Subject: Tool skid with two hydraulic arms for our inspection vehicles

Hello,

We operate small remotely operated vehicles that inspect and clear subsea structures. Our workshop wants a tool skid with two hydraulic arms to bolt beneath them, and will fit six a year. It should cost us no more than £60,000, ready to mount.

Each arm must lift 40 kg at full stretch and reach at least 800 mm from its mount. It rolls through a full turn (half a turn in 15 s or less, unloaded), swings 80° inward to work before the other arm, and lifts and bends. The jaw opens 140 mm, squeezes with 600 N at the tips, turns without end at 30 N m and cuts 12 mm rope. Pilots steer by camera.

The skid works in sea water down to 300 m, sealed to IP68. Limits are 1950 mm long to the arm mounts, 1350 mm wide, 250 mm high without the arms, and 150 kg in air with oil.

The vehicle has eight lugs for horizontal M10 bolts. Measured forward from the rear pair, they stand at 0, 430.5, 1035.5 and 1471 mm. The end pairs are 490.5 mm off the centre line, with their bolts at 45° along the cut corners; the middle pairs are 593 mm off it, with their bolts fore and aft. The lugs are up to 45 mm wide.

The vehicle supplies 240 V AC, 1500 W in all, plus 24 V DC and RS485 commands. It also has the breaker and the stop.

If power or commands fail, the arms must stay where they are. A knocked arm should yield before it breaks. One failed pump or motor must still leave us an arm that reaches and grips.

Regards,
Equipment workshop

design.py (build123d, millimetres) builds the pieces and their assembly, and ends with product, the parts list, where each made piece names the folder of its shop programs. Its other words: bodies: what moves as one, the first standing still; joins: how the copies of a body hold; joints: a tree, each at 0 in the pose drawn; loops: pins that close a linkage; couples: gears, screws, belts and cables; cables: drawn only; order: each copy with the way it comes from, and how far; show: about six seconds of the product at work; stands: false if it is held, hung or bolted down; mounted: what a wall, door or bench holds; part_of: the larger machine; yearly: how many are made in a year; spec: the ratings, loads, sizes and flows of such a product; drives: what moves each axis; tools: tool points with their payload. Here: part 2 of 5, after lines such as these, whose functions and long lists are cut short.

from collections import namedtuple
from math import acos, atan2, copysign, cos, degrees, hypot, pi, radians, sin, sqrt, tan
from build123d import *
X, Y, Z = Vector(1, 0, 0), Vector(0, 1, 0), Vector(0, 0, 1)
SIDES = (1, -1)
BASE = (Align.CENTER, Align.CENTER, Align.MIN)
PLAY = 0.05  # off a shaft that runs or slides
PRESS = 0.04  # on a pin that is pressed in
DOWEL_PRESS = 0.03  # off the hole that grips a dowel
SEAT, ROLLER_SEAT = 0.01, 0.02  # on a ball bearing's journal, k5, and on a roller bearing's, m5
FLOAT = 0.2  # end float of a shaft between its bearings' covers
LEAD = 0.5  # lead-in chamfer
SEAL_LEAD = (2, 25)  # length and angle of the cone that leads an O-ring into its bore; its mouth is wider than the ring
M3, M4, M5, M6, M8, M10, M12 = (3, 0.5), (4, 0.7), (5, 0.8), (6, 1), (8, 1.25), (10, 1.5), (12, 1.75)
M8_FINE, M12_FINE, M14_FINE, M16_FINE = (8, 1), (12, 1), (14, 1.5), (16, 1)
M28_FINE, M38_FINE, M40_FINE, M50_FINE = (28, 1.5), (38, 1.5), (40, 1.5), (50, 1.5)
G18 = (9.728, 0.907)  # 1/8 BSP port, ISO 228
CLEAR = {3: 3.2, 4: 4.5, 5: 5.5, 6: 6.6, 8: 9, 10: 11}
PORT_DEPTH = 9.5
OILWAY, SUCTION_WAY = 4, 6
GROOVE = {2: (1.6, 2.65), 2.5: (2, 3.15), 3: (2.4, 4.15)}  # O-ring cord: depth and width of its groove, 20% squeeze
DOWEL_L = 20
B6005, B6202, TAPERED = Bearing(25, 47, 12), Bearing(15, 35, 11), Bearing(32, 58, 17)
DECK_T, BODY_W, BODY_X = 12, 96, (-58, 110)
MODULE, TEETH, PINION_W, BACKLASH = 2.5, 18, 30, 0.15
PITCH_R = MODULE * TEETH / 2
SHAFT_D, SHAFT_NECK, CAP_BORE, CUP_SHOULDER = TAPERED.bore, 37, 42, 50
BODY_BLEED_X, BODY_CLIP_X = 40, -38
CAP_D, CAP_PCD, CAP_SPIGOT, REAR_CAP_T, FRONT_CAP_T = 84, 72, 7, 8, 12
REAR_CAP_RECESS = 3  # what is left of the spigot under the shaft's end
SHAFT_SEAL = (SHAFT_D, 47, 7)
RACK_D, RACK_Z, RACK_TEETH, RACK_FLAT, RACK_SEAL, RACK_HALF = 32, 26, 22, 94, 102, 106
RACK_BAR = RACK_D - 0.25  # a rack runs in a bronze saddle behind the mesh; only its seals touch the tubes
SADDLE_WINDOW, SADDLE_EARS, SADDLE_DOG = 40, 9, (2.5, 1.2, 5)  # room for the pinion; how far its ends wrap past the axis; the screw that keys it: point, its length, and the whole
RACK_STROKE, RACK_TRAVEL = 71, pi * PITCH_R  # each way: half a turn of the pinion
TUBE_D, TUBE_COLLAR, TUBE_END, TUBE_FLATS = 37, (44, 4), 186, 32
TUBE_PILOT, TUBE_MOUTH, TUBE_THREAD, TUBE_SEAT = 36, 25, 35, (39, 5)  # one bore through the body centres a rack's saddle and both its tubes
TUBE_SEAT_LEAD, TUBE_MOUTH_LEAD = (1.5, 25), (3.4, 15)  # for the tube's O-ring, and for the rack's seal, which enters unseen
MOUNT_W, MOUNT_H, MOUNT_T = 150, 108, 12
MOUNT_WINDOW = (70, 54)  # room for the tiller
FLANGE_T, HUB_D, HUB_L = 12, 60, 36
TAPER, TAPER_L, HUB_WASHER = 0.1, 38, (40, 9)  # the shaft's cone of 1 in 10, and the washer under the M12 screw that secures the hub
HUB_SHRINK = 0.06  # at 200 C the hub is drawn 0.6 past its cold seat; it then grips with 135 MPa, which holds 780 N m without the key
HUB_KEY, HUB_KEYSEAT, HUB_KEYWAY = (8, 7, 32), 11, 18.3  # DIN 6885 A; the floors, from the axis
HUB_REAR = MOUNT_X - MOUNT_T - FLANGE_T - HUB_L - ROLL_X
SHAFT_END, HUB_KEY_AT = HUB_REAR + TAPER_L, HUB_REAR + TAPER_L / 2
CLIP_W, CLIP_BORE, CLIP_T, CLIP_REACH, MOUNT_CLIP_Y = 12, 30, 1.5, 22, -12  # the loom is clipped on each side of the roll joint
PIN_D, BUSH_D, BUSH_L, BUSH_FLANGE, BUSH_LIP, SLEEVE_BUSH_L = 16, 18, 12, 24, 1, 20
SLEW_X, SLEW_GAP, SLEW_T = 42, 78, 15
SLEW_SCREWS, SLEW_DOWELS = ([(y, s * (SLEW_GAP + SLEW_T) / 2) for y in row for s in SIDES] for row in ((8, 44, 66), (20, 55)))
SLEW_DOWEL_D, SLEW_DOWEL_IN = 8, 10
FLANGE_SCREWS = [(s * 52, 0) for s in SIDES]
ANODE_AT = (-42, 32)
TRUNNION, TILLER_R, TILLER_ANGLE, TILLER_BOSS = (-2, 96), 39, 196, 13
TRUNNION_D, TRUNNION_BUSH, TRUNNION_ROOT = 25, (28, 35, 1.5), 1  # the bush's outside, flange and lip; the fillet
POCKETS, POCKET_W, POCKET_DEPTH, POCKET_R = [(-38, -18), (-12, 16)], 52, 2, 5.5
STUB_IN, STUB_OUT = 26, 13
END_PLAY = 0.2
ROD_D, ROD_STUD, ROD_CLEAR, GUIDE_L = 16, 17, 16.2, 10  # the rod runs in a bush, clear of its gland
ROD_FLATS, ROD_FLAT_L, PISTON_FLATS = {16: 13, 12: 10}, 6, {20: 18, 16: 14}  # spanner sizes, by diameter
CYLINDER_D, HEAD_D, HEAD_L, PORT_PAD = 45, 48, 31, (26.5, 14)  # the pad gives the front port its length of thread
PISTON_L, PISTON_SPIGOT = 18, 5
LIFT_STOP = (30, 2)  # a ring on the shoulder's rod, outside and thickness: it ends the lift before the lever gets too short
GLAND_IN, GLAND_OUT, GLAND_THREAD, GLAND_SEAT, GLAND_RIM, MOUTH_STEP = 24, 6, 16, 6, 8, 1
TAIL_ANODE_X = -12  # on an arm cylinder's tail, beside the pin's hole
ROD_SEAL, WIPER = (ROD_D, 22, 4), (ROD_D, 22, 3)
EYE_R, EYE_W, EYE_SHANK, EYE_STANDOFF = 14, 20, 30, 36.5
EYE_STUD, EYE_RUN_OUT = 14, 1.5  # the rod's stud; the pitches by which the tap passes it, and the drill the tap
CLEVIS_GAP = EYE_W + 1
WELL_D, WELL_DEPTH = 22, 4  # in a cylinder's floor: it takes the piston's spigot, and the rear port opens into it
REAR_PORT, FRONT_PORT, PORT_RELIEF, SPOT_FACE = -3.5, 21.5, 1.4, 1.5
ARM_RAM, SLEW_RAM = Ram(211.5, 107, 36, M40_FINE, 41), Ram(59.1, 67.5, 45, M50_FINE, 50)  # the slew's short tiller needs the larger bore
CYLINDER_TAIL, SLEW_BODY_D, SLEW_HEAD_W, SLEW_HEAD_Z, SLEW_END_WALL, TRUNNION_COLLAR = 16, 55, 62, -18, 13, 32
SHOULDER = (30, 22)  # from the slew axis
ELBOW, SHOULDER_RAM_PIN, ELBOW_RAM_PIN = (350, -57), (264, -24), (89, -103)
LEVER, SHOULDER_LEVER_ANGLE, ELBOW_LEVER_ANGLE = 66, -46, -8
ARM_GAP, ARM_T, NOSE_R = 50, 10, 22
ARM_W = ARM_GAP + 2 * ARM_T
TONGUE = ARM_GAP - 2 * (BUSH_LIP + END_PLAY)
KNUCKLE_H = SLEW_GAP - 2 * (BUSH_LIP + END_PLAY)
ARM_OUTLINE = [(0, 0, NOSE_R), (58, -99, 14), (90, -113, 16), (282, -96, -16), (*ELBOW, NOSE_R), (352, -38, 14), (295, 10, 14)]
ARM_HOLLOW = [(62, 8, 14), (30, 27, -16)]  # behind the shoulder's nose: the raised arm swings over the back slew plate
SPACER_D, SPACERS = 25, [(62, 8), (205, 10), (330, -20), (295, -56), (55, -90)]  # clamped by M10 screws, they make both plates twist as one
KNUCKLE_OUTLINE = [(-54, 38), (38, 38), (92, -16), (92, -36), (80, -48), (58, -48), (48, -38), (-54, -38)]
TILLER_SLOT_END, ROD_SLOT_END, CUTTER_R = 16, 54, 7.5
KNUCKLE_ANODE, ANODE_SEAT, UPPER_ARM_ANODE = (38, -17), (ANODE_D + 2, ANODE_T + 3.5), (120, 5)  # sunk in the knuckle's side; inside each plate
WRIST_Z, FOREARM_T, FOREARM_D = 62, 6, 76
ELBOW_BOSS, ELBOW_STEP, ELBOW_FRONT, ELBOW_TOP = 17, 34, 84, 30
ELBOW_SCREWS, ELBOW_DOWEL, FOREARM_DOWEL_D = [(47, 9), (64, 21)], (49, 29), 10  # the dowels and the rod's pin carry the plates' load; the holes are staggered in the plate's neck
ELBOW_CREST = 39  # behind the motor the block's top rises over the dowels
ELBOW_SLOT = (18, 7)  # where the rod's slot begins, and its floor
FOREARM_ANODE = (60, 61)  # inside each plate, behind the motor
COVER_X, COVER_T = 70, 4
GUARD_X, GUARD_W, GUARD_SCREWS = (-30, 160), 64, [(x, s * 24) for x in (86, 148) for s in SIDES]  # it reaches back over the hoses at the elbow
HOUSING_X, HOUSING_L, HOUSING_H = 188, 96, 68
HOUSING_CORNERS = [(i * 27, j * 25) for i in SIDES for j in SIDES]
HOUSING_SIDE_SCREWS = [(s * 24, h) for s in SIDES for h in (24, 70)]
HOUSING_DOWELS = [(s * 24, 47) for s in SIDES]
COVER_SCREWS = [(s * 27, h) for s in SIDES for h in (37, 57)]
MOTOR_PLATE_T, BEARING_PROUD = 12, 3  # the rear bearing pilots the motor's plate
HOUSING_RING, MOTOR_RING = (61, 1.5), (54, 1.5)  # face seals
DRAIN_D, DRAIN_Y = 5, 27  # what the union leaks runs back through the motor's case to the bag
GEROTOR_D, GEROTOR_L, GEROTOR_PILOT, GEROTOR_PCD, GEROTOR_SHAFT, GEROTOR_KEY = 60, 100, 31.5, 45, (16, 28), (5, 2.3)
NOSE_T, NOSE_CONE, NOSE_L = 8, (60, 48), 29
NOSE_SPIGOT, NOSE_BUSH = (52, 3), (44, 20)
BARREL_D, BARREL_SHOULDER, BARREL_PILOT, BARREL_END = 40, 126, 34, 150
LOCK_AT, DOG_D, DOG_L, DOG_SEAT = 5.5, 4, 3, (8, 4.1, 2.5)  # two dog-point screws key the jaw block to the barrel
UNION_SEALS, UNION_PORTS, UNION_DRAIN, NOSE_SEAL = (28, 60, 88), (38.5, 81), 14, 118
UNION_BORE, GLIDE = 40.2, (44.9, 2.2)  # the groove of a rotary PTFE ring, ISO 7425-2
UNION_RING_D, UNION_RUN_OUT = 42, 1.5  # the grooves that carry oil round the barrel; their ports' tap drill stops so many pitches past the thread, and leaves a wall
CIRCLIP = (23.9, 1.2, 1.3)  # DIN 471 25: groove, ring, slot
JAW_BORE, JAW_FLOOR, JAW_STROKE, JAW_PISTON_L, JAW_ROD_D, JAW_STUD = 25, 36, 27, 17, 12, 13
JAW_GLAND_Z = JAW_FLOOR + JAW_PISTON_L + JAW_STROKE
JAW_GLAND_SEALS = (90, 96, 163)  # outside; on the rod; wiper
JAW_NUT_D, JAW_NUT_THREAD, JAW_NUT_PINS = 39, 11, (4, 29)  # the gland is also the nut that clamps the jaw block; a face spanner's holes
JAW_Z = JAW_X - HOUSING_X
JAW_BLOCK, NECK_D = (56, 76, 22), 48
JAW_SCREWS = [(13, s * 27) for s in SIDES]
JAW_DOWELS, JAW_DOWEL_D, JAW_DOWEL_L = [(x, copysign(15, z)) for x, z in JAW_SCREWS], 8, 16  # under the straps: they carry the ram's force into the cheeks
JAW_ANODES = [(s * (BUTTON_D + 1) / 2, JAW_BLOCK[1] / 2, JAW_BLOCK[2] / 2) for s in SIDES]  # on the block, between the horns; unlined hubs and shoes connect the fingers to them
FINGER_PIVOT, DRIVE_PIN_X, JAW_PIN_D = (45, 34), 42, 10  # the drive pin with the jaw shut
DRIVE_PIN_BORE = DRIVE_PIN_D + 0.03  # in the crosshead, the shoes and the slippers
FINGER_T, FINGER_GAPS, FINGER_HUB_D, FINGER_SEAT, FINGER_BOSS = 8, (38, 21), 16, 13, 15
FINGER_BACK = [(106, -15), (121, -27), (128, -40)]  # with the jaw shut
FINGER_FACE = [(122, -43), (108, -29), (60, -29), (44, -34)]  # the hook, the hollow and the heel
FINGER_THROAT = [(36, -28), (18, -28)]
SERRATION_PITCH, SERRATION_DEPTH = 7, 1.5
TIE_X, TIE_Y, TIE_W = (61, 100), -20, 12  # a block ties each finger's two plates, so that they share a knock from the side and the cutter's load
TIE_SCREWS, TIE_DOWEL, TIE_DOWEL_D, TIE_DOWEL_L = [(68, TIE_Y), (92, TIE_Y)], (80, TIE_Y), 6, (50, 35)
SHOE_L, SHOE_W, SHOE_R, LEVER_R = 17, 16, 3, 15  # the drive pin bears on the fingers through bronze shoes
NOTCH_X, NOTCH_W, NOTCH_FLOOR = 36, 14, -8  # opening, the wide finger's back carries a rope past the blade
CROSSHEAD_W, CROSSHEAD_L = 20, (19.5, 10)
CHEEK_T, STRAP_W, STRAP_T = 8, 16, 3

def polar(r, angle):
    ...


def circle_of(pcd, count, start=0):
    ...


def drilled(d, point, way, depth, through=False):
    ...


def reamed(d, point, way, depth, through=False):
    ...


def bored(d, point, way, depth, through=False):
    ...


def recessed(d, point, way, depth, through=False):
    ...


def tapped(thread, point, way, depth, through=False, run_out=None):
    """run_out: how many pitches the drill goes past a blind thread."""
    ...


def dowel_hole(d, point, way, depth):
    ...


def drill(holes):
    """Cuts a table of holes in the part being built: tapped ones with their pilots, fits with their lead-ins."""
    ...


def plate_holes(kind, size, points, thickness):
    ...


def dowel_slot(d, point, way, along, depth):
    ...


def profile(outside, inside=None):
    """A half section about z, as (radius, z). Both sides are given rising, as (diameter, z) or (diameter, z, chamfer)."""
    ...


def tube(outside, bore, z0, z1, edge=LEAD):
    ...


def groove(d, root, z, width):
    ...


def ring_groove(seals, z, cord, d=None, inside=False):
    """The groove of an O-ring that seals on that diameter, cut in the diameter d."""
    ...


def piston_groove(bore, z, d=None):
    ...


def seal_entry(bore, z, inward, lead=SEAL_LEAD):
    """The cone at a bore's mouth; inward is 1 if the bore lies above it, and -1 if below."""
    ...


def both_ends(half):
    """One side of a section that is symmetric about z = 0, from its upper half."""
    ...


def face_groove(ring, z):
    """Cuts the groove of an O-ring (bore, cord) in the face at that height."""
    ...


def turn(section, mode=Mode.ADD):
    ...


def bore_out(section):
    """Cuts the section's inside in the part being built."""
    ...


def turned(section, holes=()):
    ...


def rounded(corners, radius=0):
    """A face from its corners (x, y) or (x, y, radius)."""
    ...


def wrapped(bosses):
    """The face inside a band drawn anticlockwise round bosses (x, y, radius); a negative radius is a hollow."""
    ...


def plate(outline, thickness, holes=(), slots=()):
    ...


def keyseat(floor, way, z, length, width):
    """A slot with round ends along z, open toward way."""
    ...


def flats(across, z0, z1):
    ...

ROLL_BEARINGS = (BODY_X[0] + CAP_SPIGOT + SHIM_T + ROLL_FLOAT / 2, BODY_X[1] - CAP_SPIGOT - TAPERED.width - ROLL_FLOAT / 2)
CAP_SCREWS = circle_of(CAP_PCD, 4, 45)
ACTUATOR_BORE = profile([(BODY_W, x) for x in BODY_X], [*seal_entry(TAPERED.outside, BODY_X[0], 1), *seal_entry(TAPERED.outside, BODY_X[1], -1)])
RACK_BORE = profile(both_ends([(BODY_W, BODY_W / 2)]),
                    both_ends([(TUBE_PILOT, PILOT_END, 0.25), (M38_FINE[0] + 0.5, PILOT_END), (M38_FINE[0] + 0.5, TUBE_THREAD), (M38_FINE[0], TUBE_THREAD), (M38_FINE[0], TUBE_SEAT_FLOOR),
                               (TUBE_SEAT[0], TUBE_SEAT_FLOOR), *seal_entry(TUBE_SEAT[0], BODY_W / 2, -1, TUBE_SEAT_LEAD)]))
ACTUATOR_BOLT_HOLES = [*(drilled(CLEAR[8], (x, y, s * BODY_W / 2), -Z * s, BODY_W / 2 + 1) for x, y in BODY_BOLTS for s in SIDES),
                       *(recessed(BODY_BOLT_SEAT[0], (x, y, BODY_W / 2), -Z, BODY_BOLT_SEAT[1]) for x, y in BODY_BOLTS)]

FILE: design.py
ACTUATOR_BODY_HOLES = [*(tapped(M6, (x, y, z), way, 15) for x, way in zip(BODY_X, (X, -X)) for y, z in CAP_SCREWS), tapped(M5, (BODY_CLIP_X, 0, BODY_W / 2), -Z, 11),
                       tapped(M8_FINE, (BODY_BLEED_X, 0, BODY_W / 2), -Z, PORT_DEPTH), drilled(OILWAY, (BODY_BLEED_X, 0, BODY_W / 2), -Z, (BODY_W - TAPERED.outside) / 2 + 1, True),
                       *(tapped(M4, (0, 0, s * BODY_W / 2), -Z * s, (BODY_W - TUBE_PILOT) / 2 - RACK_Z + 0.5, True) for s in SIDES)]


def make_actuator_body():
    with BuildPart() as body:
        with BuildSketch():
            with Locations((sum(BODY_X) / 2, 0)):
                RectangleRounded(BODY_X[1] - BODY_X[0], BODY_W, 2)
        extrude(amount=BODY_W / 2, both=True)
        with BuildSketch():
            Polygon((BODY_X[0], 0), *[(x, r) for r, x in ACTUATOR_BORE.inside], (BODY_X[1], 0), align=None)
        revolve(axis=Axis.X, mode=Mode.SUBTRACT)
        for z in (-RACK_Z, RACK_Z):
            with BuildSketch(Plane.XY.offset(z)):
                Polygon((0, -BODY_W / 2), *RACK_BORE.inside, (0, BODY_W / 2), align=None)
            revolve(axis=Axis((0, 0, z), Y), mode=Mode.SUBTRACT)
        drill(ACTUATOR_BOLT_HOLES + ACTUATOR_BODY_HOLES)
    return body.part


def bearing_cap(thickness, inside):
    spigot = TAPERED.outside - PLAY
    return profile([(spigot, -CAP_SPIGOT, LEAD), *ring_groove(TAPERED.outside, -CAP_SPIGOT / 2, 2, spigot), (spigot, 0), (CAP_D, 0, LEAD), (CAP_D, thickness, 1)], inside)


REAR_CAP = bearing_cap(REAR_CAP_T, [(CUP_SHOULDER, -CAP_SPIGOT, LEAD), (CUP_SHOULDER, -REAR_CAP_RECESS), (0, -REAR_CAP_RECESS), (0, REAR_CAP_T)])
REAR_CAP_HOLES = [*plate_holes(drilled, CLEAR[6], CAP_SCREWS, REAR_CAP_T), tapped(G18, (0, 0, REAR_CAP_T), -Z, REAR_CAP_T + REAR_CAP_RECESS, True)]
SEAL_FLOOR = FRONT_CAP_T - SHAFT_SEAL[2] - 0.5
FRONT_CAP = bearing_cap(FRONT_CAP_T, [(CUP_SHOULDER, -CAP_SPIGOT, LEAD), (CUP_SHOULDER, -REAR_CAP_RECESS), (CAP_BORE, -REAR_CAP_RECESS), (CAP_BORE, SEAL_FLOOR), (SHAFT_SEAL[1], SEAL_FLOOR), (SHAFT_SEAL[1], FRONT_CAP_T, LEAD)])
FRONT_CAP_HOLES = plate_holes(drilled, CLEAR[6], CAP_SCREWS, FRONT_CAP_T)


def make_rear_cap():
    return turned(REAR_CAP, REAR_CAP_HOLES)


def make_front_cap():
    return turned(FRONT_CAP, FRONT_CAP_HOLES)


PINION_D = MODULE * (TEETH + 2)
CONE_D = SHAFT_D - 0.02
CONE_END = CONE_D - TAPER * (TAPER_L - 1)
ROLL_SHAFT = profile([(SHAFT_D + ROLLER_SEAT, ROLL_BEARINGS[0] - 1, LEAD), (SHAFT_D + ROLLER_SEAT, ROLL_BEARINGS[0] + TAPERED.width), (SHAFT_NECK, ROLL_BEARINGS[0] + TAPERED.width, LEAD), (SHAFT_NECK, -PINION_W / 2),
                      (PINION_D, -PINION_W / 2), (PINION_D, PINION_W / 2), (SHAFT_NECK, PINION_W / 2), (SHAFT_NECK, ROLL_BEARINGS[1], LEAD), (SHAFT_D + ROLLER_SEAT, ROLL_BEARINGS[1]),
                      (SHAFT_D + ROLLER_SEAT, BODY_X[1] - CAP_SPIGOT), (CONE_D, BODY_X[1] - CAP_SPIGOT + 1), (CONE_D, HUB_REAR), (CONE_END, SHAFT_END - 1), (CONE_END - 2, SHAFT_END)])
ROLL_SHAFT_HOLES = [tapped(M12, (0, 0, SHAFT_END), -Z, 23)]


def tooth_gap():
    """The space between two involute teeth of 20 degrees, about the x axis."""
    base, root, tip = PITCH_R * cos(radians(20)), PITCH_R - 1.25 * MODULE, PINION_D / 2 + 0.2
    involute = lambda r: tan(acos(base / r)) - acos(base / r)
    half = lambda r: degrees((pi * MODULE / 2 + BACKLASH) / (2 * PITCH_R) + involute(r) - involute(PITCH_R))
    radii = [base + (tip - base) * k / 5 for k in range(6)]
    with BuildSketch() as gap:
        with BuildLine():
            for s in SIDES:
                Spline(*[polar(r, s * half(r)) for r in radii])
                Line(polar(root, s * half(base)), polar(base, s * half(base)))
            for r, angle in ((root, half(base)), (tip, half(tip))):
                ThreePointArc(polar(r, -angle), (r, 0), polar(r, angle))
        make_face()
    return gap.sketch


def make_roll_shaft():
    gap = tooth_gap()
    with BuildPart() as shaft:
        turn(ROLL_SHAFT)
        with BuildSketch():
            with PolarLocations(0, TEETH):
                add(gap)
        extrude(amount=PINION_W / 2, both=True, mode=Mode.SUBTRACT)
        keyseat(HUB_KEYSEAT, X, HUB_KEY_AT, HUB_KEY[2], HUB_KEY[0] - 0.02)
        drill(ROLL_SHAFT_HOLES)
    return shaft.part


RACK = profile(both_ends([*piston_groove(RACK_D, RACK_SEAL, RACK_BAR), (RACK_BAR, RACK_HALF, LEAD)]))
RACK_PITCH_LINE, RACK_PITCH = RACK_Z - PITCH_R, pi * MODULE


def make_rack():
    """Both ends are pistons; the teeth face +x, with a gap in the middle."""
    half, slope = RACK_PITCH / 4, tan(radians(20))
    with BuildPart() as rack:
        turn(RACK)
        with Locations((RACK_PITCH_LINE + MODULE, 0, 0)):
            Box(RACK_D, RACK_D, 2 * RACK_FLAT, align=(Align.MIN, Align.CENTER, Align.CENTER), mode=Mode.SUBTRACT)
        with BuildSketch(Plane.XZ):
            with GridLocations(0, RACK_PITCH, 1, RACK_TEETH + 1):
                Polygon(*[(RACK_PITCH_LINE + h * MODULE, s * (half + h * MODULE * slope)) for h, s in ((-1.25, -1), (1.1, -1), (1.1, 1), (-1.25, 1))], align=None)
        extrude(amount=RACK_D / 2, both=True, mode=Mode.SUBTRACT)
    return rack.part


SADDLE_HALF = TUBE_MOUTH - 0.1  # the tubes' ends keep it in the middle
RACK_SADDLE = tube(TUBE_PILOT - 0.02, RACK_BAR + PLAY, -SADDLE_HALF, SADDLE_HALF, 0.3)
RACK_SADDLE_HOLES = [drilled(SADDLE_DOG[0] + 0.5, (-TUBE_PILOT / 2, 0, 0), X, (TUBE_PILOT - RACK_BAR) / 2 + 0.5, True)]


def make_rack_saddle():
    """It takes the 4 kN with which the teeth push the rack away; it is open toward +x, and its ends wrap the rack."""
    with BuildPart() as saddle:
        turn(RACK_SADDLE)
        for x, length in ((SADDLE_EARS, 2 * TUBE_MOUTH), (0, SADDLE_WINDOW)):
            with Locations((x, 0, 0)):
                Box(TUBE_PILOT, TUBE_PILOT, length, align=(Align.MIN, Align.CENTER, Align.CENTER), mode=Mode.SUBTRACT)
        drill(RACK_SADDLE_HOLES)
    return saddle.part


TUBE_FLOOR, TUBE_LAND = RACK_HALF + RACK_STROKE, BODY_W / 2 - TUBE_SEAT_LEAD[0]
TUBE_RING_Z = TUBE_LAND - 1.5  # the O-ring lies in the thread's relief, behind the seat's cone
RACK_TUBE = profile([(TUBE_PILOT - 0.03, TUBE_MOUTH, 0.3), (TUBE_PILOT - 0.03, TUBE_THREAD), (M38_FINE[0], TUBE_THREAD + 1), *groove(M38_FINE[0], TUBE_SEAT[0] - 2 * GROOVE[2][0], TUBE_RING_Z, 3)[:3],
                     (TUBE_SEAT[0] - 0.2, TUBE_LAND), (TUBE_SEAT[0] - 0.2, BODY_W / 2),
                     (TUBE_COLLAR[0], BODY_W / 2), (TUBE_COLLAR[0], BODY_W / 2 + TUBE_COLLAR[1], LEAD), (TUBE_D, BODY_W / 2 + TUBE_COLLAR[1]), (TUBE_D, TUBE_END, LEAD)],
                    [*seal_entry(RACK_D, TUBE_MOUTH, 1, TUBE_MOUTH_LEAD), (RACK_D, TUBE_FLOOR), (0, TUBE_FLOOR), (0, TUBE_END)])
RACK_TUBE_THREAD = (M38_FINE, TUBE_THREAD, TUBE_LAND - 3)
RACK_TUBE_HOLES = [tapped(M8_FINE, (0, 0, TUBE_END), -Z, TUBE_END - TUBE_FLOOR, True)]


def make_rack_tube():
    with BuildPart() as part:
        turn(RACK_TUBE)
        flats(TUBE_FLATS, TUBE_FLOOR + 1, TUBE_END)
        drill(RACK_TUBE_HOLES)
    return part.part


# ======================================================================== Arm mount and slew
HUB_TOP, HUB_MOUTH = FLANGE_T + HUB_L, CONE_D - HUB_SHRINK
HUB_BORE = profile([(HUB_D, 0), (HUB_D, HUB_TOP)], [(HUB_WASHER[0] + 1, 0), (HUB_WASHER[0] + 1, HUB_WASHER[1]), (HUB_MOUTH - TAPER * (HUB_TOP - HUB_WASHER[1]), HUB_WASHER[1]), (HUB_MOUTH, HUB_TOP, LEAD)])
MOUNT_FLANGE_HOLES = [*plate_holes(drilled, CLEAR[8], SLEW_SCREWS + FLANGE_SCREWS, FLANGE_T), *plate_holes(tapped, M6, [ANODE_AT], FLANGE_T),
                      tapped(M5, (MOUNT_CLIP_Y, -MOUNT_H / 2, FLANGE_T / 2), Y, 11)]


def make_mount_flange():
    with BuildPart() as flange:
        with BuildSketch():
            RectangleRounded(MOUNT_W, MOUNT_H, 4)
        extrude(amount=FLANGE_T)
        Cylinder(HUB_D / 2, HUB_TOP, align=BASE)
        bore_out(HUB_BORE)
        Box(HUB_KEYWAY, HUB_KEY[0], HUB_TOP, align=(Align.MIN, Align.CENTER, Align.MIN), mode=Mode.SUBTRACT)
        drill(MOUNT_FLANGE_HOLES)
    return flange.part


HUB_SCREW = (26.9, 30)  # ISO 10642 M12: head and length
HUB_CAP = profile([(HUB_WASHER[0], 0, LEAD), (HUB_WASHER[0], HUB_WASHER[1], LEAD)], [(HUB_SCREW[0], 0), (M12[0] + 1, (HUB_SCREW[0] - M12[0] - 1) / 2), (M12[0] + 1, HUB_WASHER[1])])


def make_hub_washer():
    return turned(HUB_CAP)


MOUNT_PLATE_HOLES = [*plate_holes(drilled, CLEAR[8], SLEW_SCREWS, MOUNT_T), *plate_holes(tapped, M8, FLANGE_SCREWS, MOUNT_T)]
# Each slew plate has its outer dowel in a hole and its inner one in a slot; both come in from the face at z = 0.
MOUNT_DOWEL_HOLES = [reamed(SLEW_DOWEL_D, place, Z, MOUNT_T, True) for place in SLEW_DOWELS[2:]]
MOUNT_DOWEL_SLOTS = [dowel_slot(SLEW_DOWEL_D, place, Z, X, MOUNT_T) for place in SLEW_DOWELS[:2]]


def make_mount_plate():
    with BuildSketch() as outline:
        RectangleRounded(MOUNT_W, MOUNT_H, 4)
        RectangleRounded(*MOUNT_WINDOW, 6, mode=Mode.SUBTRACT)
    return plate(outline.sketch, MOUNT_T, MOUNT_PLATE_HOLES + MOUNT_DOWEL_HOLES, MOUNT_DOWEL_SLOTS)


SLEW_BOSS, TRUNNION_BOSS = 25, 21


def slew_plate_holes(side):
    """Both slew plates lie on z = 0; side is 1 for the one at the arm's back."""
    inner = 0 if side > 0 else SLEW_T
    return [reamed(BUSH_D, (0, 0, inner), Z * side, SLEW_T, True), bored(TRUNNION_BUSH[0], (*TRUNNION, inner), Z * side, SLEW_T, True),
            *(tapped(M8, (-SLEW_X, y, SLEW_T / 2), X, 18) for y, z in SLEW_SCREWS if z > 0),
            *(dowel_hole(SLEW_DOWEL_D, (-SLEW_X, y, SLEW_T / 2), X, SLEW_DOWEL_IN) for y, z in SLEW_DOWELS if z > 0)]


def make_back_slew_plate():
    """It is cut back so that the upper arm swings past it."""
    outline = wrapped([(-SLEW_X, -10, 0), (-28, -18, -8), (0, 0, SLEW_BOSS), (1, 36, -10), (*TRUNNION, TRUNNION_BOSS), (-SLEW_X, MOUNT_W / 2, 0)])
    return plate(outline, SLEW_T, slew_plate_holes(1))


def make_belly_slew_plate():
    outline = wrapped([(-SLEW_X, -30, 0), (11, -18, 12), (11, 20, 12), (19, 46, -10), (*TRUNNION, TRUNNION_BOSS), (-SLEW_X, MOUNT_W / 2, 0)])
    with BuildPart() as part:
        extrude(outline, SLEW_T, dir=Z)
        with BuildSketch():
            for x0, x1 in POCKETS:
                with Locations(((x0 + x1) / 2, 0)):
                    RectangleRounded(x1 - x0, POCKET_W, POCKET_R)
        extrude(amount=POCKET_DEPTH, mode=Mode.SUBTRACT)
        drill(slew_plate_holes(-1))
    return part.part


TILLER = polar(TILLER_R, TILLER_ANGLE)
SHOULDER_ROD_PIN = tuple(Vector(SHOULDER) + Vector(polar(LEVER, SHOULDER_LEVER_ANGLE)))[:2]
STUB_HOLES = [reamed(PIN_D, (0, 0, s * KNUCKLE_H / 2), -Z * s, (KNUCKLE_H - CLEVIS_GAP) / 2, True) for s in SIDES]
KNUCKLE_HOLES = [reamed(PIN_D, (*TILLER, TONGUE / 2), -Z, TONGUE, True),
                 *(reamed(d, (x, TONGUE / 2, z), -Y, TONGUE, True) for d, (x, z) in ((BUSH_D, SHOULDER), (PIN_D, SHOULDER_ROD_PIN)))]
ANODE_FLOOR = Vector(KNUCKLE_ANODE[0], TONGUE / 2 - ANODE_SEAT[1], KNUCKLE_ANODE[1])
KNUCKLE_HOLES += [recessed(ANODE_SEAT[0], ANODE_FLOOR + Y * ANODE_SEAT[1], -Y, ANODE_SEAT[1]), tapped(M6, ANODE_FLOOR, -Y, 12)]


def make_knuckle():
    """It turns on the slew pins, and carries the shoulder pin and the rod eyes of two cylinders."""
    front = max(x for x, _ in KNUCKLE_OUTLINE)
    ears = wrapped([(0, 0, TONGUE / 2), (*TILLER, TILLER_BOSS)])
    side = rounded([(x, copysign(KNUCKLE_H / 2, z) if abs(z) == 38 else z, 0 if x < 0 else 8) for x, z in KNUCKLE_OUTLINE])
    with BuildPart() as knuckle:
        with BuildSketch():
            Circle(TONGUE / 2)
            Rectangle(front, TONGUE, align=(Align.MIN, Align.CENTER))
        extrude(amount=KNUCKLE_H, both=True)
        extrude(ears, TONGUE / 2, both=True)
        extrude(Plane.XZ * side, TONGUE, both=True, mode=Mode.INTERSECT)
        for plane, end, way in ((Plane.XZ, TILLER_SLOT_END, -1), (Plane.XY, ROD_SLOT_END, 1)):
            with BuildSketch(plane):
                with Locations((end + way * front / 2, 0)):
                    RectangleRounded(front, CLEVIS_GAP, CUTTER_R)
            extrude(amount=KNUCKLE_H, both=True, mode=Mode.SUBTRACT)
        drill(KNUCKLE_HOLES + STUB_HOLES)
    return knuckle.part


STUB_PIN = profile([(PIN_D + PRESS, -STUB_IN, LEAD), (PIN_D + PRESS, -1), (PIN_D - PLAY, 0), (PIN_D - PLAY, STUB_OUT, LEAD)])
CLEVIS_PIN = profile([(PIN_D - PLAY, 0.4 - TONGUE / 2, LEAD), (PIN_D - PLAY, CLEVIS_GAP / 2), (PIN_D + PRESS, CLEVIS_GAP / 2 + 1), (PIN_D + PRESS, TONGUE / 2 - 0.4, LEAD)])


def make_stub_pin():
    return turned(STUB_PIN)


def make_clevis_pin():
    return turned(CLEVIS_PIN)


# ======================================================================== Cylinders: z points along the rod, y along the pins, the front port faces +x
def mouth_of(ram):
    return ram.closed - EYE_STANDOFF - GLAND_OUT


def floor_of(ram):
    return mouth_of(ram) - GLAND_IN - ram.stroke - PISTON_L


def ports_of(ram):
    return floor_of(ram) + REAR_PORT, mouth_of(ram) - FRONT_PORT


def cylinder_bore(ram):
    """From the floor: the well, the honed bore, a relief that lets the piston's seal past the port, the thread's run-out, the gland's thread and the seat of its O-ring."""
    floor, mouth, thread, relief = floor_of(ram), mouth_of(ram), ram.thread[0], ram.bore + PORT_RELIEF
    well = [(0, floor - WELL_DEPTH), (WELL_D, floor - WELL_DEPTH), (WELL_D, floor + PISTON_SPIGOT), (ram.bore, floor + PISTON_SPIGOT)]
    return [*well, (ram.bore, mouth - GLAND_IN - 3), (relief, mouth - GLAND_IN - 1.5), (relief, mouth - GLAND_THREAD - 3),
            (thread + 0.5, mouth - GLAND_THREAD - 3), (thread + 0.5, mouth - GLAND_THREAD),
            (thread, mouth - GLAND_THREAD), (thread, mouth - GLAND_SEAT), (thread + MOUTH_STEP, mouth - GLAND_SEAT), *seal_entry(thread + MOUTH_STEP, mouth, -1)]


def gland_thread(ram):
    return ram.thread, mouth_of(ram) - GLAND_THREAD, mouth_of(ram) - GLAND_SEAT


HEAD_Z, PORT_FACES = mouth_of(ARM_RAM) - HEAD_L, (CYLINDER_D / 2 - SPOT_FACE, PORT_PAD[0])
CYLINDER_BAR = 55  # the head is milled from what the lathe leaves of it
CYLINDER_BLANK = profile([(CYLINDER_D, -CYLINDER_TAIL, 4), (CYLINDER_D, HEAD_Z), (CYLINDER_BAR, HEAD_Z), (CYLINDER_BAR, mouth_of(ARM_RAM))], [(0, -CYLINDER_TAIL), *cylinder_bore(ARM_RAM)])
CYLINDER_BODY_HOLES = [reamed(BUSH_D, (0, CYLINDER_D / 2, 0), -Y, CYLINDER_D, True), tapped(M8_FINE, (PORT_FACES[1], 0, ports_of(ARM_RAM)[1]), -X, 9, True),
                       *(h for s in SIDES for z in ports_of(ARM_RAM)[:1]  # a rear port on each side; the spare one is plugged
                         for h in (recessed(16, (s * CYLINDER_D / 2, 0, z), -X * s, SPOT_FACE), tapped(M8_FINE, (s * PORT_FACES[0], 0, z), -X * s, PORT_DEPTH)))]
TAIL_ANODE_HOLE = [tapped(M5, (TAIL_ANODE_X, 0, -CYLINDER_TAIL), Z, 9.5)]
SLEW_TAIL = floor_of(SLEW_RAM) - SLEW_END_WALL
SLEW_BLANK = profile([(SLEW_BODY_D, SLEW_TAIL, 2), (SLEW_BODY_D, SLEW_HEAD_Z), (SLEW_HEAD_W * sqrt(2), SLEW_HEAD_Z), (SLEW_HEAD_W * sqrt(2), mouth_of(SLEW_RAM))], [(0, SLEW_TAIL), *cylinder_bore(SLEW_RAM)])
SLEW_FACES, TRUNNION_SPAN = (SLEW_BODY_D / 2 - SPOT_FACE, SLEW_HEAD_W / 2), SLEW_GAP - 2 * (TRUNNION_BUSH[2] + END_PLAY)

SLEW_BODY_HOLES = [tapped(M8_FINE, (SLEW_FACES[1], 0, ports_of(SLEW_RAM)[1]), -X, 9, True),
                   *(h for z in ports_of(SLEW_RAM)[:1] for h in (recessed(16, (SLEW_BODY_D / 2, 0, z), -X, SPOT_FACE), tapped(M8_FINE, (SLEW_FACES[0], 0, z), -X, PORT_DEPTH),
                                                                 recessed(OILWAY, (SLEW_FACES[0], 0, z), -X, SLEW_FACES[0] - WELL_D / 2 + 1)))]


def make_cylinder_body():
    head = wrapped([(0, 0, HEAD_D / 2), *[(PORT_PAD[0], s * PORT_PAD[1] / 2, 0) for s in (-1, 1)]])
    with BuildPart() as body:
        turn(profile([(CYLINDER_D, -CYLINDER_TAIL, 4), (CYLINDER_D, HEAD_Z)]))
        extrude(Plane.XY.offset(HEAD_Z) * head, HEAD_L, dir=Z)
        bore_out(CYLINDER_BLANK)
        drill(CYLINDER_BODY_HOLES + TAIL_ANODE_HOLE)
    return body.part


def make_slew_body():
    """It swings on two trunnions beside its gland."""
    half, mouth = SLEW_HEAD_W / 2, mouth_of(SLEW_RAM)
    with BuildPart() as body:
        turn(profile([(SLEW_BODY_D, SLEW_TAIL, 2), (SLEW_BODY_D, SLEW_HEAD_Z)]))
        extrude(Plane.XZ * rounded([(-half, SLEW_HEAD_Z), (half, SLEW_HEAD_Z), (half, mouth, 1), (-half, mouth, 1)]), half, both=True)
        Cylinder(TRUNNION_COLLAR / 2, TRUNNION_SPAN, rotation=(90, 0, 0))
        Cylinder((TRUNNION_D - PLAY) / 2, TRUNNION_SPAN + 2 * STUB_OUT, rotation=(90, 0, 0))
        ends, roots = ([edge for k in levels for edge in body.edges().group_by(Axis.Y)[k] if edge.length < pi * TRUNNION_D] for levels in ((0, -1), (2, -3)))
        fillet(roots, TRUNNION_ROOT)
        chamfer(ends, 0.3)
        bore_out(SLEW_BLANK)
        drill(SLEW_BODY_HOLES)
    return body.part


GLAND_LAND, ROD_SEAL_Z, ROD_SEAL_GROOVE = SEAL_LEAD[0], -9, 4.15
GLAND_NECK, GLAND_RING_Z = GLAND_LAND + 3.15, -GLAND_LAND - 1.5  # the O-ring lies in the thread's relief, behind the mouth's cone
PISTON_RING_Z = (PISTON_SPIGOT - PISTON_L) / 2


def gland_profile(ram):
    nose, thread = ram.bore - 5, ram.thread[0]
    neck, land = thread + MOUTH_STEP - 2 * GROOVE[2][0], thread + MOUTH_STEP - 0.1
    return profile([(nose, -GLAND_IN, LEAD), (nose, -GLAND_THREAD), (thread, -GLAND_THREAD, 1), (thread, -GLAND_NECK), (neck, -GLAND_NECK), (neck, -GLAND_LAND),
                    (land, -GLAND_LAND), (land, 0), (thread + GLAND_RIM, 0), (thread + GLAND_RIM, GLAND_OUT, LEAD)],
                   [(BUSH_D, -GLAND_IN, LEAD), (BUSH_D, GUIDE_L - GLAND_IN), (ROD_CLEAR, GUIDE_L - GLAND_IN), *groove(ROD_CLEAR, ROD_SEAL[1], ROD_SEAL_Z, ROD_SEAL_GROOVE),
                    (ROD_CLEAR, GLAND_OUT - WIPER[2]), (WIPER[1], GLAND_OUT - WIPER[2]), (WIPER[1], GLAND_OUT, LEAD)])


def gland_screw(ram):
    return ram.thread, -GLAND_THREAD, -GLAND_NECK


def gland_of(ram):
    with BuildPart() as gland:
        turn(gland_profile(ram))
        flats(ram.flats, 1, GLAND_OUT)
    return gland.part


def piston_profile(bore, spigot, length):
    d, crown = bore - PLAY, PISTON_SPIGOT - length
    return profile([(spigot, -length, LEAD), (spigot, crown), (d, crown, LEAD), *piston_groove(bore, crown / 2), (d, 0, LEAD)])


def piston_of(bore, spigot, length, thread):
    """A spanner takes it by its spigot."""
    with BuildPart() as piston:
        turn(piston_profile(bore, spigot, length))
        flats(PISTON_FLATS[spigot], -length, PISTON_SPIGOT - length)
        drill(piston_holes(length, thread))
    return piston.part


def piston_holes(length, thread):
    return [tapped(thread, (0, 0, 0), -Z, length, True)]


ARM_PISTON, SLEW_PISTON = ((ram.bore, WELL_D - 2, PISTON_L, M14_FINE) for ram in (ARM_RAM, SLEW_RAM))


def make_arm_gland():
    return gland_of(ARM_RAM)


def make_slew_gland():
    return gland_of(SLEW_RAM)


def make_arm_piston():
    return piston_of(*ARM_PISTON)


def make_slew_piston():
    return piston_of(*SLEW_PISTON)


def make_lift_stop():
    """It is pressed on the rod's end, against the piston, and meets the gland."""
    return turned(tube(LIFT_STOP[0], ROD_D - PLAY - PRESS, 0, LIFT_STOP[1], 0.3))


def rod_length(ram):
    return ram.stroke + GLAND_IN + GLAND_OUT + EYE_STANDOFF - EYE_SHANK


def rod_profile(d, length, thread, studs):
    """A ground rod from z = 0 to length, with a threaded stud at each end; studs: their lengths, the piston's first."""
    relief, root = 2 * thread[1], round(thread[0] - 1.4 * thread[1], 1)
    inner, outer = ([(thread[0], -stud, 1), (thread[0], -relief), (root, -relief), (root, 0), (d - PLAY, 0, 0.3)] for stud in studs)
    return profile(inner + [(p[0], length - p[1], *p[2:]) for p in outer[::-1]])


def rod_of(d, length, thread, studs):
    """Its spanner flats stay outside the wiper."""
    with BuildPart() as rod:
        turn(rod_profile(d, length, thread, studs))
        flats(ROD_FLATS[d], length - ROD_FLAT_L, length)
    return rod.part


def rod_threads(length, thread, studs):
    return [(thread, -studs[0], -2 * thread[1]), (thread, length + 2 * thread[1], length + studs[1])]


ARM_ROD, SLEW_ROD = ((ROD_D, rod_length(ram), M14_FINE, (ROD_STUD, EYE_STUD)) for ram in (ARM_RAM, SLEW_RAM))


def make_arm_rod():
    return rod_of(*ARM_ROD)


def make_slew_rod():
    return rod_of(*SLEW_ROD)


ROD_EYE_HOLES = [reamed(BUSH_D, (0, EYE_W / 2, 0), -Y, EYE_W, True),
                 tapped(M14_FINE, (0, 0, -EYE_SHANK), Z, EYE_STUD + EYE_RUN_OUT * M14_FINE[1], run_out=EYE_RUN_OUT)]  # blind: its flat floor backs the bush


def make_rod_eye():
    outline = wrapped([(-EYE_W / 2 + 1, 1 - EYE_SHANK, 1), (EYE_W / 2 - 1, 1 - EYE_SHANK, 1), (0, 0, EYE_R)])
    with BuildPart() as eye:
        extrude(Plane.XZ * outline, EYE_W / 2, both=True)
        drill(ROD_EYE_HOLES)
    return eye.part


# ======================================================================== Upper arm and forearm
ARM_PINS = [(0, 0), ELBOW, SHOULDER_RAM_PIN, ELBOW_RAM_PIN]
UPPER_ARM_PLATE_HOLES = plate_holes(reamed, PIN_D, ARM_PINS, ARM_T) + plate_holes(drilled, CLEAR[10], SPACERS, ARM_T) + plate_holes(tapped, M6, [UPPER_ARM_ANODE], ARM_T)


def make_upper_arm_plate():
    return plate(wrapped(ARM_OUTLINE + ARM_HOLLOW), ARM_T, UPPER_ARM_PLATE_HOLES)


def bar(d, length):
    return tube(d, 0, -length / 2, length / 2)


def end_threads(thread, length, depth):
    return [tapped(thread, (0, 0, s * length / 2), -Z * s, depth) for s in SIDES]


FOREARM_W = ARM_W + 2 * FOREARM_T
ARM_SPACER, ARM_SPACER_HOLES = bar(SPACER_D, ARM_GAP), end_threads(M10, ARM_GAP, 17)
PIVOT_PIN, PIVOT_PIN_HOLES = bar(PIN_D - PLAY, ARM_W), end_threads(M6, ARM_W, 13)
ELBOW_ROD_PIN, ELBOW_ROD_PIN_HOLES = bar(PIN_D - PLAY, FOREARM_W), end_threads(M6, FOREARM_W, 13)


def make_arm_spacer():
    return turned(ARM_SPACER, ARM_SPACER_HOLES)


def make_pivot_pin():
    return turned(PIVOT_PIN, PIVOT_PIN_HOLES)


def make_elbow_rod_pin():
    return turned(ELBOW_ROD_PIN, ELBOW_ROD_PIN_HOLES)


ELBOW_EYE = polar(LEVER, ELBOW_LEVER_ANGLE)
ELBOW_HEEL = [(ELBOW_STEP + 4, 0, 4), (*ELBOW_EYE, ELBOW_BOSS - 1)]  # the edge that clears the folded upper arm
ELBOW_BLOCK_HOLES = [reamed(BUSH_D, (0, TONGUE / 2, 0), -Y, TONGUE, True), reamed(PIN_D, (ELBOW_EYE[0], ARM_W / 2, ELBOW_EYE[1]), -Y, ARM_W, True),
                     *(tapped(M8, (x, s * ARM_W / 2, z), -Y * s, 16) for x, z in ELBOW_SCREWS for s in SIDES)]
ELBOW_DOWEL_HOLES = [dowel_hole(FOREARM_DOWEL_D, (ELBOW_DOWEL[0], s * ARM_W / 2, ELBOW_DOWEL[1]), -Y * s, DOWEL_L - FOREARM_T) for s in SIDES]


def make_elbow_block():
    top = [(ELBOW_FRONT - 4, ELBOW_TOP - 4, 4), (*ELBOW_DOWEL, ELBOW_CREST - ELBOW_DOWEL[1]), (ELBOW_STEP + 4, ELBOW_CREST - 4, 4)]
    tongue, cheeks = wrapped([(0, 0, ELBOW_BOSS), ELBOW_HEEL[1], *top]), wrapped(ELBOW_HEEL + top)
    with BuildPart() as block:
        extrude(Plane.XZ * tongue, TONGUE / 2, both=True)
        extrude(Plane.XZ * cheeks, ARM_W / 2, both=True)
        with BuildSketch(Plane.XY.offset(ELBOW_SLOT[1])):
            with Locations((ELBOW_SLOT[0], 0)):
                RectangleRounded(ELBOW_FRONT, CLEVIS_GAP, CUTTER_R, align=(Align.MIN, Align.CENTER))
        extrude(amount=-ARM_W, mode=Mode.SUBTRACT)
        drill(ELBOW_BLOCK_HOLES + ELBOW_DOWEL_HOLES)
    return block.part


WRIST_FRONT = HOUSING_X + HOUSING_L
FOREARM_SCREWS, WRIST_DOWELS = ([(HOUSING_X + h, WRIST_Z + z) for z, h in points] for points in (HOUSING_SIDE_SCREWS, HOUSING_DOWELS))
FOREARM_PLATE_HOLES = [*plate_holes(reamed, PIN_D, [ELBOW_EYE], FOREARM_T), *plate_holes(reamed, FOREARM_DOWEL_D, [ELBOW_DOWEL, WRIST_DOWELS[0]], FOREARM_T),
                       *plate_holes(drilled, CLEAR[8], ELBOW_SCREWS, FOREARM_T), *plate_holes(drilled, CLEAR[6], FOREARM_SCREWS, FOREARM_T), *plate_holes(tapped, M6, [FOREARM_ANODE], FOREARM_T)]
FOREARM_PLATE_SLOTS = [dowel_slot(FOREARM_DOWEL_D, (*WRIST_DOWELS[1], FOREARM_T), -Z, Y, FOREARM_T)]  # its flanks still take the wrist's bending moment


def make_forearm_plate():
    belly, back = WRIST_Z - FOREARM_D / 2, WRIST_Z + FOREARM_D / 2
    outline = wrapped([*ELBOW_HEEL, (ELBOW_FRONT + 10, belly - 10, -10), (WRIST_FRONT - 3, belly + 3, 3), (WRIST_FRONT - 3, back - 3, 3), (COVER_X, back - 8, 8), (ELBOW_STEP + 8, 48, 8)])
    return plate(outline, FOREARM_T, FOREARM_PLATE_HOLES, FOREARM_PLATE_SLOTS)


HOSE_GUARD_HOLES = plate_holes(drilled, CLEAR[6], GUARD_SCREWS, COVER_T)
FOREARM_COVER_HOLES = plate_holes(drilled, CLEAR[5], [(HOUSING_X + h, y) for y, h in COVER_SCREWS], COVER_T) + HOSE_GUARD_HOLES


def make_forearm_cover():
    with BuildSketch() as outline:
        with Locations((COVER_X, 0)):
            RectangleRounded(WRIST_FRONT - COVER_X, ARM_W - 0.4, 2, align=(Align.MIN, Align.CENTER))
    return plate(outline.sketch, COVER_T, FOREARM_COVER_HOLES)


def make_hose_guard():
    (rear, front), half = GUARD_X, GUARD_W / 2
    return plate(rounded([(rear, -half, 12), (front, -half, 3), (front, half, 3), (rear, half, 12)]), COVER_T, HOSE_GUARD_HOLES)


# ======================================================================== Wrist: z points along the forearm, +y to its back
WRIST_BEARING = (-BEARING_PROUD, B6005.width - BEARING_PROUD)
SPIGOT_FLOOR = HOUSING_L - NOSE_SPIGOT[1] - 0.5
UNION_GROOVES = sorted([groove(UNION_BORE, 2 * DRAIN_Y - 3, UNION_DRAIN, 4.15), *(groove(UNION_BORE, GLIDE[0], h, GLIDE[1]) for h in UNION_SEALS),
                        *(groove(UNION_BORE, UNION_RING_D, h, 4.15) for h in UNION_PORTS)], key=lambda cut: cut[0][1])
UNION = profile([(ARM_W, 0), (ARM_W, HOUSING_L)],
                [(B6005.outside, 0, LEAD), (B6005.outside, WRIST_BEARING[1] + FLOAT / 2), (UNION_BORE, WRIST_BEARING[1] + FLOAT / 2), *(p for cut in UNION_GROOVES for p in cut),
                 (UNION_BORE, SPIGOT_FLOOR, 1), (NOSE_SPIGOT[0], SPIGOT_FLOOR), (NOSE_SPIGOT[0], HOUSING_L, LEAD)])
WRIST_HOUSING_HOLES = [*(dowel_hole(FOREARM_DOWEL_D, (s * ARM_W / 2, y, h), -X * s, DOWEL_L - FOREARM_T) for y, h in HOUSING_DOWELS for s in SIDES),
                       *(tapped(M5, (x, y, z), way, 15) for x, y in HOUSING_CORNERS for z, way in ((0, Z), (HOUSING_L, -Z))),
                       *(tapped(M6, (s * ARM_W / 2, y, h), -X * s, 12) for y, h in HOUSING_SIDE_SCREWS for s in SIDES),
                       *(tapped(M5, (x, HOUSING_H / 2, h), -Y, 9.5) for x, h in COVER_SCREWS),
                       *(tapped(M8_FINE, (0, -HOUSING_H / 2, h), Y, PORT_DEPTH, run_out=UNION_RUN_OUT) for h in UNION_PORTS)]
UNION_OILWAYS = [*(drilled(OILWAY, (0, -HOUSING_H / 2, h), Y, (HOUSING_H - BARREL_D) / 2 + 1, True) for h in UNION_PORTS),
                 *(drilled(DRAIN_D, (0, DRAIN_Y, z), way, HOUSING_L / 2 + 0.5) for z, way in ((0, Z), (HOUSING_L, -Z)))]


def make_wrist_housing():
    with BuildPart() as housing:
        with BuildSketch():
            RectangleRounded(ARM_W, HOUSING_H, 2)
        extrude(amount=HOUSING_L)
        bore_out(UNION)
        drill(UNION_OILWAYS + WRIST_HOUSING_HOLES)
        for z in (0, HOUSING_L):
            face_groove(HOUSING_RING, z)
    return housing.part


MOTOR_SCREWS, MOTOR_SCREW_SEAT = circle_of(GEROTOR_PCD, 3, 90), 7
MOTOR_PLATE_HOLES = [bored(GEROTOR_PILOT, (0, 0, MOTOR_PLATE_T), -Z, MOTOR_PLATE_T, True), recessed(35, (0, 0, MOTOR_PLATE_T), -Z, 8), bored(B6005.outside, (0, 0, MOTOR_PLATE_T), -Z, BEARING_PROUD),
                     *plate_holes(drilled, CLEAR[5], HOUSING_CORNERS, MOTOR_PLATE_T), *plate_holes(drilled, CLEAR[6], MOTOR_SCREWS, MOTOR_PLATE_T),
                     *(recessed(11, (x, y, MOTOR_PLATE_T), -Z, MOTOR_SCREW_SEAT) for x, y in MOTOR_SCREWS)]


def make_motor_plate():
    with BuildPart() as part:
        with BuildSketch():
            RectangleRounded(ARM_W - 1, HOUSING_H - 1, 2)
        extrude(amount=MOTOR_PLATE_T)
        drill(MOTOR_PLATE_HOLES)
        face_groove(MOTOR_RING, 0)
    return part.part


NOSE_SEAT = NOSE_BUSH[1] - NOSE_SPIGOT[1]  # the bush takes the jaw's side loads; the rear bearing locates the barrel
WRIST_NOSE = profile([(NOSE_SPIGOT[0] - 0.03, -NOSE_SPIGOT[1], LEAD), (NOSE_SPIGOT[0] - 0.03, 0), (98, 0), (98, NOSE_T), (NOSE_CONE[0], NOSE_T), (NOSE_CONE[0], NOSE_T + 4), (NOSE_CONE[1], NOSE_L)],
                     [(NOSE_BUSH[0], -NOSE_SPIGOT[1], LEAD), (NOSE_BUSH[0], NOSE_SEAT), (UNION_BORE, NOSE_SEAT), *groove(UNION_BORE, GLIDE[0], NOSE_SEAL - HOUSING_L, GLIDE[1]), (UNION_BORE, NOSE_L, LEAD)])
WRIST_NOSE_HOLES = plate_holes(drilled, CLEAR[5], HOUSING_CORNERS, NOSE_T)


def make_wrist_nose():
    with BuildPart() as nose:
        turn(WRIST_NOSE)
        with BuildSketch():
            RectangleRounded(ARM_W, HOUSING_H, 4)
        extrude(amount=NOSE_L, both=True, mode=Mode.INTERSECT)
        drill(WRIST_NOSE_HOLES)
    return nose.part


BARREL_REAR = WRIST_BEARING[0] - 4
SOCKET_END, CHIP_ROOM = GEROTOR_SHAFT[1] - MOTOR_PLATE_T, 4.15
SOCKET_FLOOR = SOCKET_END + 6
JAW_BORE_END = BARREL_END - JAW_NUT_THREAD - 7  # the seals pass clear of the thread, and a cone leads them in
BARREL = profile([(B6005.bore + SEAT, BARREL_REAR, LEAD), *groove(B6005.bore + SEAT, CIRCLIP[0], WRIST_BEARING[0] - CIRCLIP[2] / 2, CIRCLIP[2]), (B6005.bore + SEAT, WRIST_BEARING[1]),
                  (31, WRIST_BEARING[1]), (31, WRIST_BEARING[1] + 1), (BARREL_D - 3, WRIST_BEARING[1] + 1), (BARREL_D - PLAY, WRIST_BEARING[1] + 7),  # a long cone opens the seals
                  (BARREL_D - PLAY, BARREL_SHOULDER - 2), (BARREL_D - 1, BARREL_SHOULDER), (BARREL_PILOT - 0.02, BARREL_SHOULDER), (BARREL_PILOT - 0.02, BARREL_END, LEAD)],
                 [(GEROTOR_SHAFT[0], BARREL_REAR, LEAD), (GEROTOR_SHAFT[0], SOCKET_END), (22, SOCKET_END), (22, SOCKET_END + CHIP_ROOM), (GEROTOR_SHAFT[0], SOCKET_END + CHIP_ROOM),
                  (GEROTOR_SHAFT[0], SOCKET_FLOOR), (0, SOCKET_FLOOR), (0, JAW_FLOOR), (JAW_BORE, JAW_FLOOR),
                  *groove(JAW_BORE, JAW_BORE + 1.5, UNION_PORTS[1], 4.15), (JAW_BORE, JAW_BORE_END), (JAW_BORE + 1.5, JAW_BORE_END + 3), (JAW_BORE + 1.5, BARREL_END)])
BARREL_THREAD = [tapped(M28_FINE, (0, 0, BARREL_END), -Z, JAW_NUT_THREAD)]
BARREL_HOLES = [reamed(3, (0, -BARREL_D / 2, h), Y, (BARREL_D - JAW_BORE) / 2 + 1, True) for h in UNION_PORTS]  # their chamfers spare the seals that they pass
DOG_FLOOR = BARREL_PILOT / 2 - DOG_SEAT[2]


def make_barrel():
    """The jaw's spindle, rotary union and cylinder in one."""
    with BuildPart() as barrel:
        turn(BARREL)
        with Locations((0, 0, BARREL_REAR)):
            Box(GEROTOR_SHAFT[0] / 2 + GEROTOR_KEY[1], GEROTOR_KEY[0], SOCKET_END - BARREL_REAR + 1, align=(Align.MIN, Align.CENTER, Align.MIN), mode=Mode.SUBTRACT)
        for s in SIDES:
            keyseat(DOG_FLOOR, Y * s, BARREL_SHOULDER + LOCK_AT, *DOG_SEAT[:2])
        drill(BARREL_THREAD + BARREL_HOLES)
    return barrel.part


JAW_RING_Z = (PISTON_SPIGOT - JAW_PISTON_L) / 2
JAW_PISTON = (JAW_BORE, 16, JAW_PISTON_L, M10)
JAW_ROD = (JAW_ROD_D, JAW_Z + DRIVE_PIN_X - CROSSHEAD_L[0] - JAW_FLOOR - JAW_PISTON_L, M10, (JAW_STUD, JAW_STUD))
JAW_NUT = (BARREL_END + 1, JAW_Z + JAW_BLOCK[2])
JAW_GLAND_THREAD = (M28_FINE, BARREL_END - JAW_NUT_THREAD + 1, JAW_NUT[0] - 3)
JAW_GLAND = profile([(19, JAW_GLAND_Z, LEAD), (19, JAW_GLAND_Z + 5), (JAW_BORE - PLAY, JAW_GLAND_Z + 5, LEAD), *ring_groove(JAW_BORE, JAW_GLAND_SEALS[0], 2.5, JAW_BORE - PLAY),
                     (JAW_BORE - PLAY, JAW_GLAND_THREAD[1]), (M28_FINE[0], JAW_GLAND_THREAD[1] + 1.5), *groove(M28_FINE[0], JAW_BORE + 0.8, JAW_NUT[0] - 1.5, 3)[:3], (JAW_NUT_D, JAW_NUT[0]), (JAW_NUT_D, JAW_NUT[1], LEAD)],
                    [(JAW_ROD_D, JAW_GLAND_Z, LEAD), *(p for h in JAW_GLAND_SEALS[1:] for p in ring_groove(JAW_ROD_D, h, 2, inside=True)), (JAW_ROD_D, JAW_NUT[1], LEAD)])
JAW_GLAND_HOLES = [drilled(JAW_NUT_PINS[0], (x, y, JAW_NUT[1]), -Z, 6) for x, y in circle_of(JAW_NUT_PINS[1], 2)]


def make_jaw_piston():
    return piston_of(*JAW_PISTON)


def make_jaw_rod():
    return rod_of(*JAW_ROD)


def make_jaw_gland():
    return turned(JAW_GLAND, JAW_GLAND_HOLES)


# ======================================================================== Jaw
NECK_L = JAW_Z - BARREL_SHOULDER
JAW_BLOCK_HOLES = [bored(BARREL_PILOT, (0, 0, -NECK_L), Z, JAW_NUT[0] - BARREL_SHOULDER, True), recessed(JAW_NUT_D + 1, (0, 0, JAW_BLOCK[2]), -Z, JAW_NUT[1] - JAW_NUT[0]),
                   *(tapped(M6, (0, s * NECK_D / 2, LOCK_AT - NECK_L), -Y * s, (NECK_D - BARREL_PILOT) / 2 + 1, True) for s in SIDES),
                   *(tapped(M6, (s * JAW_BLOCK[0] / 2, y, z), -X * s, 11) for z, y in JAW_SCREWS for s in SIDES),
                   *(dowel_hole(JAW_DOWEL_D, (s * JAW_BLOCK[0] / 2, y, z), -X * s, JAW_DOWEL_L - CHEEK_T) for z, y in JAW_DOWELS for s in SIDES),
                   *(tapped(M5, seat, -Y, 10) for seat in JAW_ANODES)]


def make_jaw_block():
    with BuildPart() as block:
        with BuildSketch():
            RectangleRounded(*JAW_BLOCK[:2], 2)
        extrude(amount=JAW_BLOCK[2])
        with BuildSketch():
            Circle(NECK_D / 2)
        extrude(amount=-NECK_L)
        drill(JAW_BLOCK_HOLES)
    return block.part


CROSSHEAD_HOLES = [reamed(DRIVE_PIN_BORE, (CROSSHEAD_W / 2, 0, 0), -X, CROSSHEAD_W, True), tapped(M10, (0, 0, -CROSSHEAD_L[0]), Z, CROSSHEAD_L[0] - 1, True)]


def make_crosshead():
    half = CROSSHEAD_W / 2
    outline = rounded([(-half, -CROSSHEAD_L[0], 1), (half, -CROSSHEAD_L[0], 1), (half, CROSSHEAD_L[1], 8), (-half, CROSSHEAD_L[1], 8)])
    with BuildPart() as head:
        extrude(Plane.YZ * outline, half, both=True)
        drill(CROSSHEAD_HOLES)
    return head.part


def finger_lever(stroke):
    """Length and direction of the line from a finger's pivot to the drive pin."""
    reach = DRIVE_PIN_X + stroke - FINGER_PIVOT[0]
    return hypot(reach, FINGER_PIVOT[1]), degrees(atan2(-FINGER_PIVOT[1], reach))


FINGER_SWING = finger_lever(JAW_STROKE)[1] - finger_lever(0)[1]
LEVER_WAY, SHOE_TRAVEL = finger_lever(0)[1], (FINGER_PIVOT[1], finger_lever(JAW_STROKE)[0])
FINGER_PLATE_HOLES = [*plate_holes(reamed, FINGER_SEAT, [(0, 0)], FINGER_T), *plate_holes(reamed, TIE_DOWEL_D, [TIE_DOWEL], FINGER_T), *plate_holes(drilled, CLEAR[6], TIE_SCREWS, FINGER_T)]
SLOT_AT, SLOT_L = polar(sum(SHOE_TRAVEL) / 2, LEVER_WAY), SHOE_TRAVEL[1] - SHOE_TRAVEL[0] + SHOE_L + 0.6


def serrated(corners):
    """Teeth along a finger's face, from its tip to its heel."""
    teeth = []
    for start, end in zip(map(Vector, corners), map(Vector, corners[1:])):
        count, inward = 2 * round((end - start).length / SERRATION_PITCH), (end - start).normalized().cross(Z)
        teeth += [tuple(start + (end - start) * k / count + inward * SERRATION_DEPTH * (k % 2))[:2] for k in range(count)]
    return [*teeth, corners[-1]]


def finger(notched):
    """Drawn shut, about its pivot: the heel lies on the jaw's axis, and the hook crosses it."""
    lever = wrapped([(0, 0, FINGER_BOSS), (*polar(SHOE_TRAVEL[1] + 2, LEVER_WAY), LEVER_R)])
    hook = rounded([polar(FINGER_BOSS, 75), *FINGER_BACK, *serrated(FINGER_FACE), *FINGER_THROAT, polar(SHOE_TRAVEL[1], LEVER_WAY), (0, 0)][::-1])
    with BuildSketch() as outline:
        add(lever)
        add(hook)
        with Locations(SLOT_AT):
            RectangleRounded(SLOT_L, SHOE_W, SHOE_R, LEVER_WAY, mode=Mode.SUBTRACT)
        if notched:
            with Locations((NOTCH_X, NOTCH_FLOOR + NOTCH_W * 1.5)):
                SlotOverall(3 * NOTCH_W, NOTCH_W, 90, mode=Mode.SUBTRACT)
    return plate(outline.sketch, FINGER_T, FINGER_PLATE_HOLES)


def make_finger_plate():
    return finger(notched=False)


def make_notched_plate():
    return finger(notched=True)


def tie_holes(gap):
    return [*plate_holes(reamed, TIE_DOWEL_D - DOWEL_PRESS, [TIE_DOWEL], gap), *(tapped(M6, (x, y, z), way, min(14, gap / 2)) for x, y in TIE_SCREWS for z, way in ((0, Z), (gap, -Z)))]


def finger_tie(gap):
    with BuildSketch() as outline:
        with Locations((sum(TIE_X) / 2, TIE_Y)):
            RectangleRounded(TIE_X[1] - TIE_X[0], TIE_W, 2)
    return plate(outline.sketch, gap, tie_holes(gap))


def make_wide_tie():
    return finger_tie(FINGER_GAPS[0])


def make_narrow_tie():
    return finger_tie(FINGER_GAPS[1])
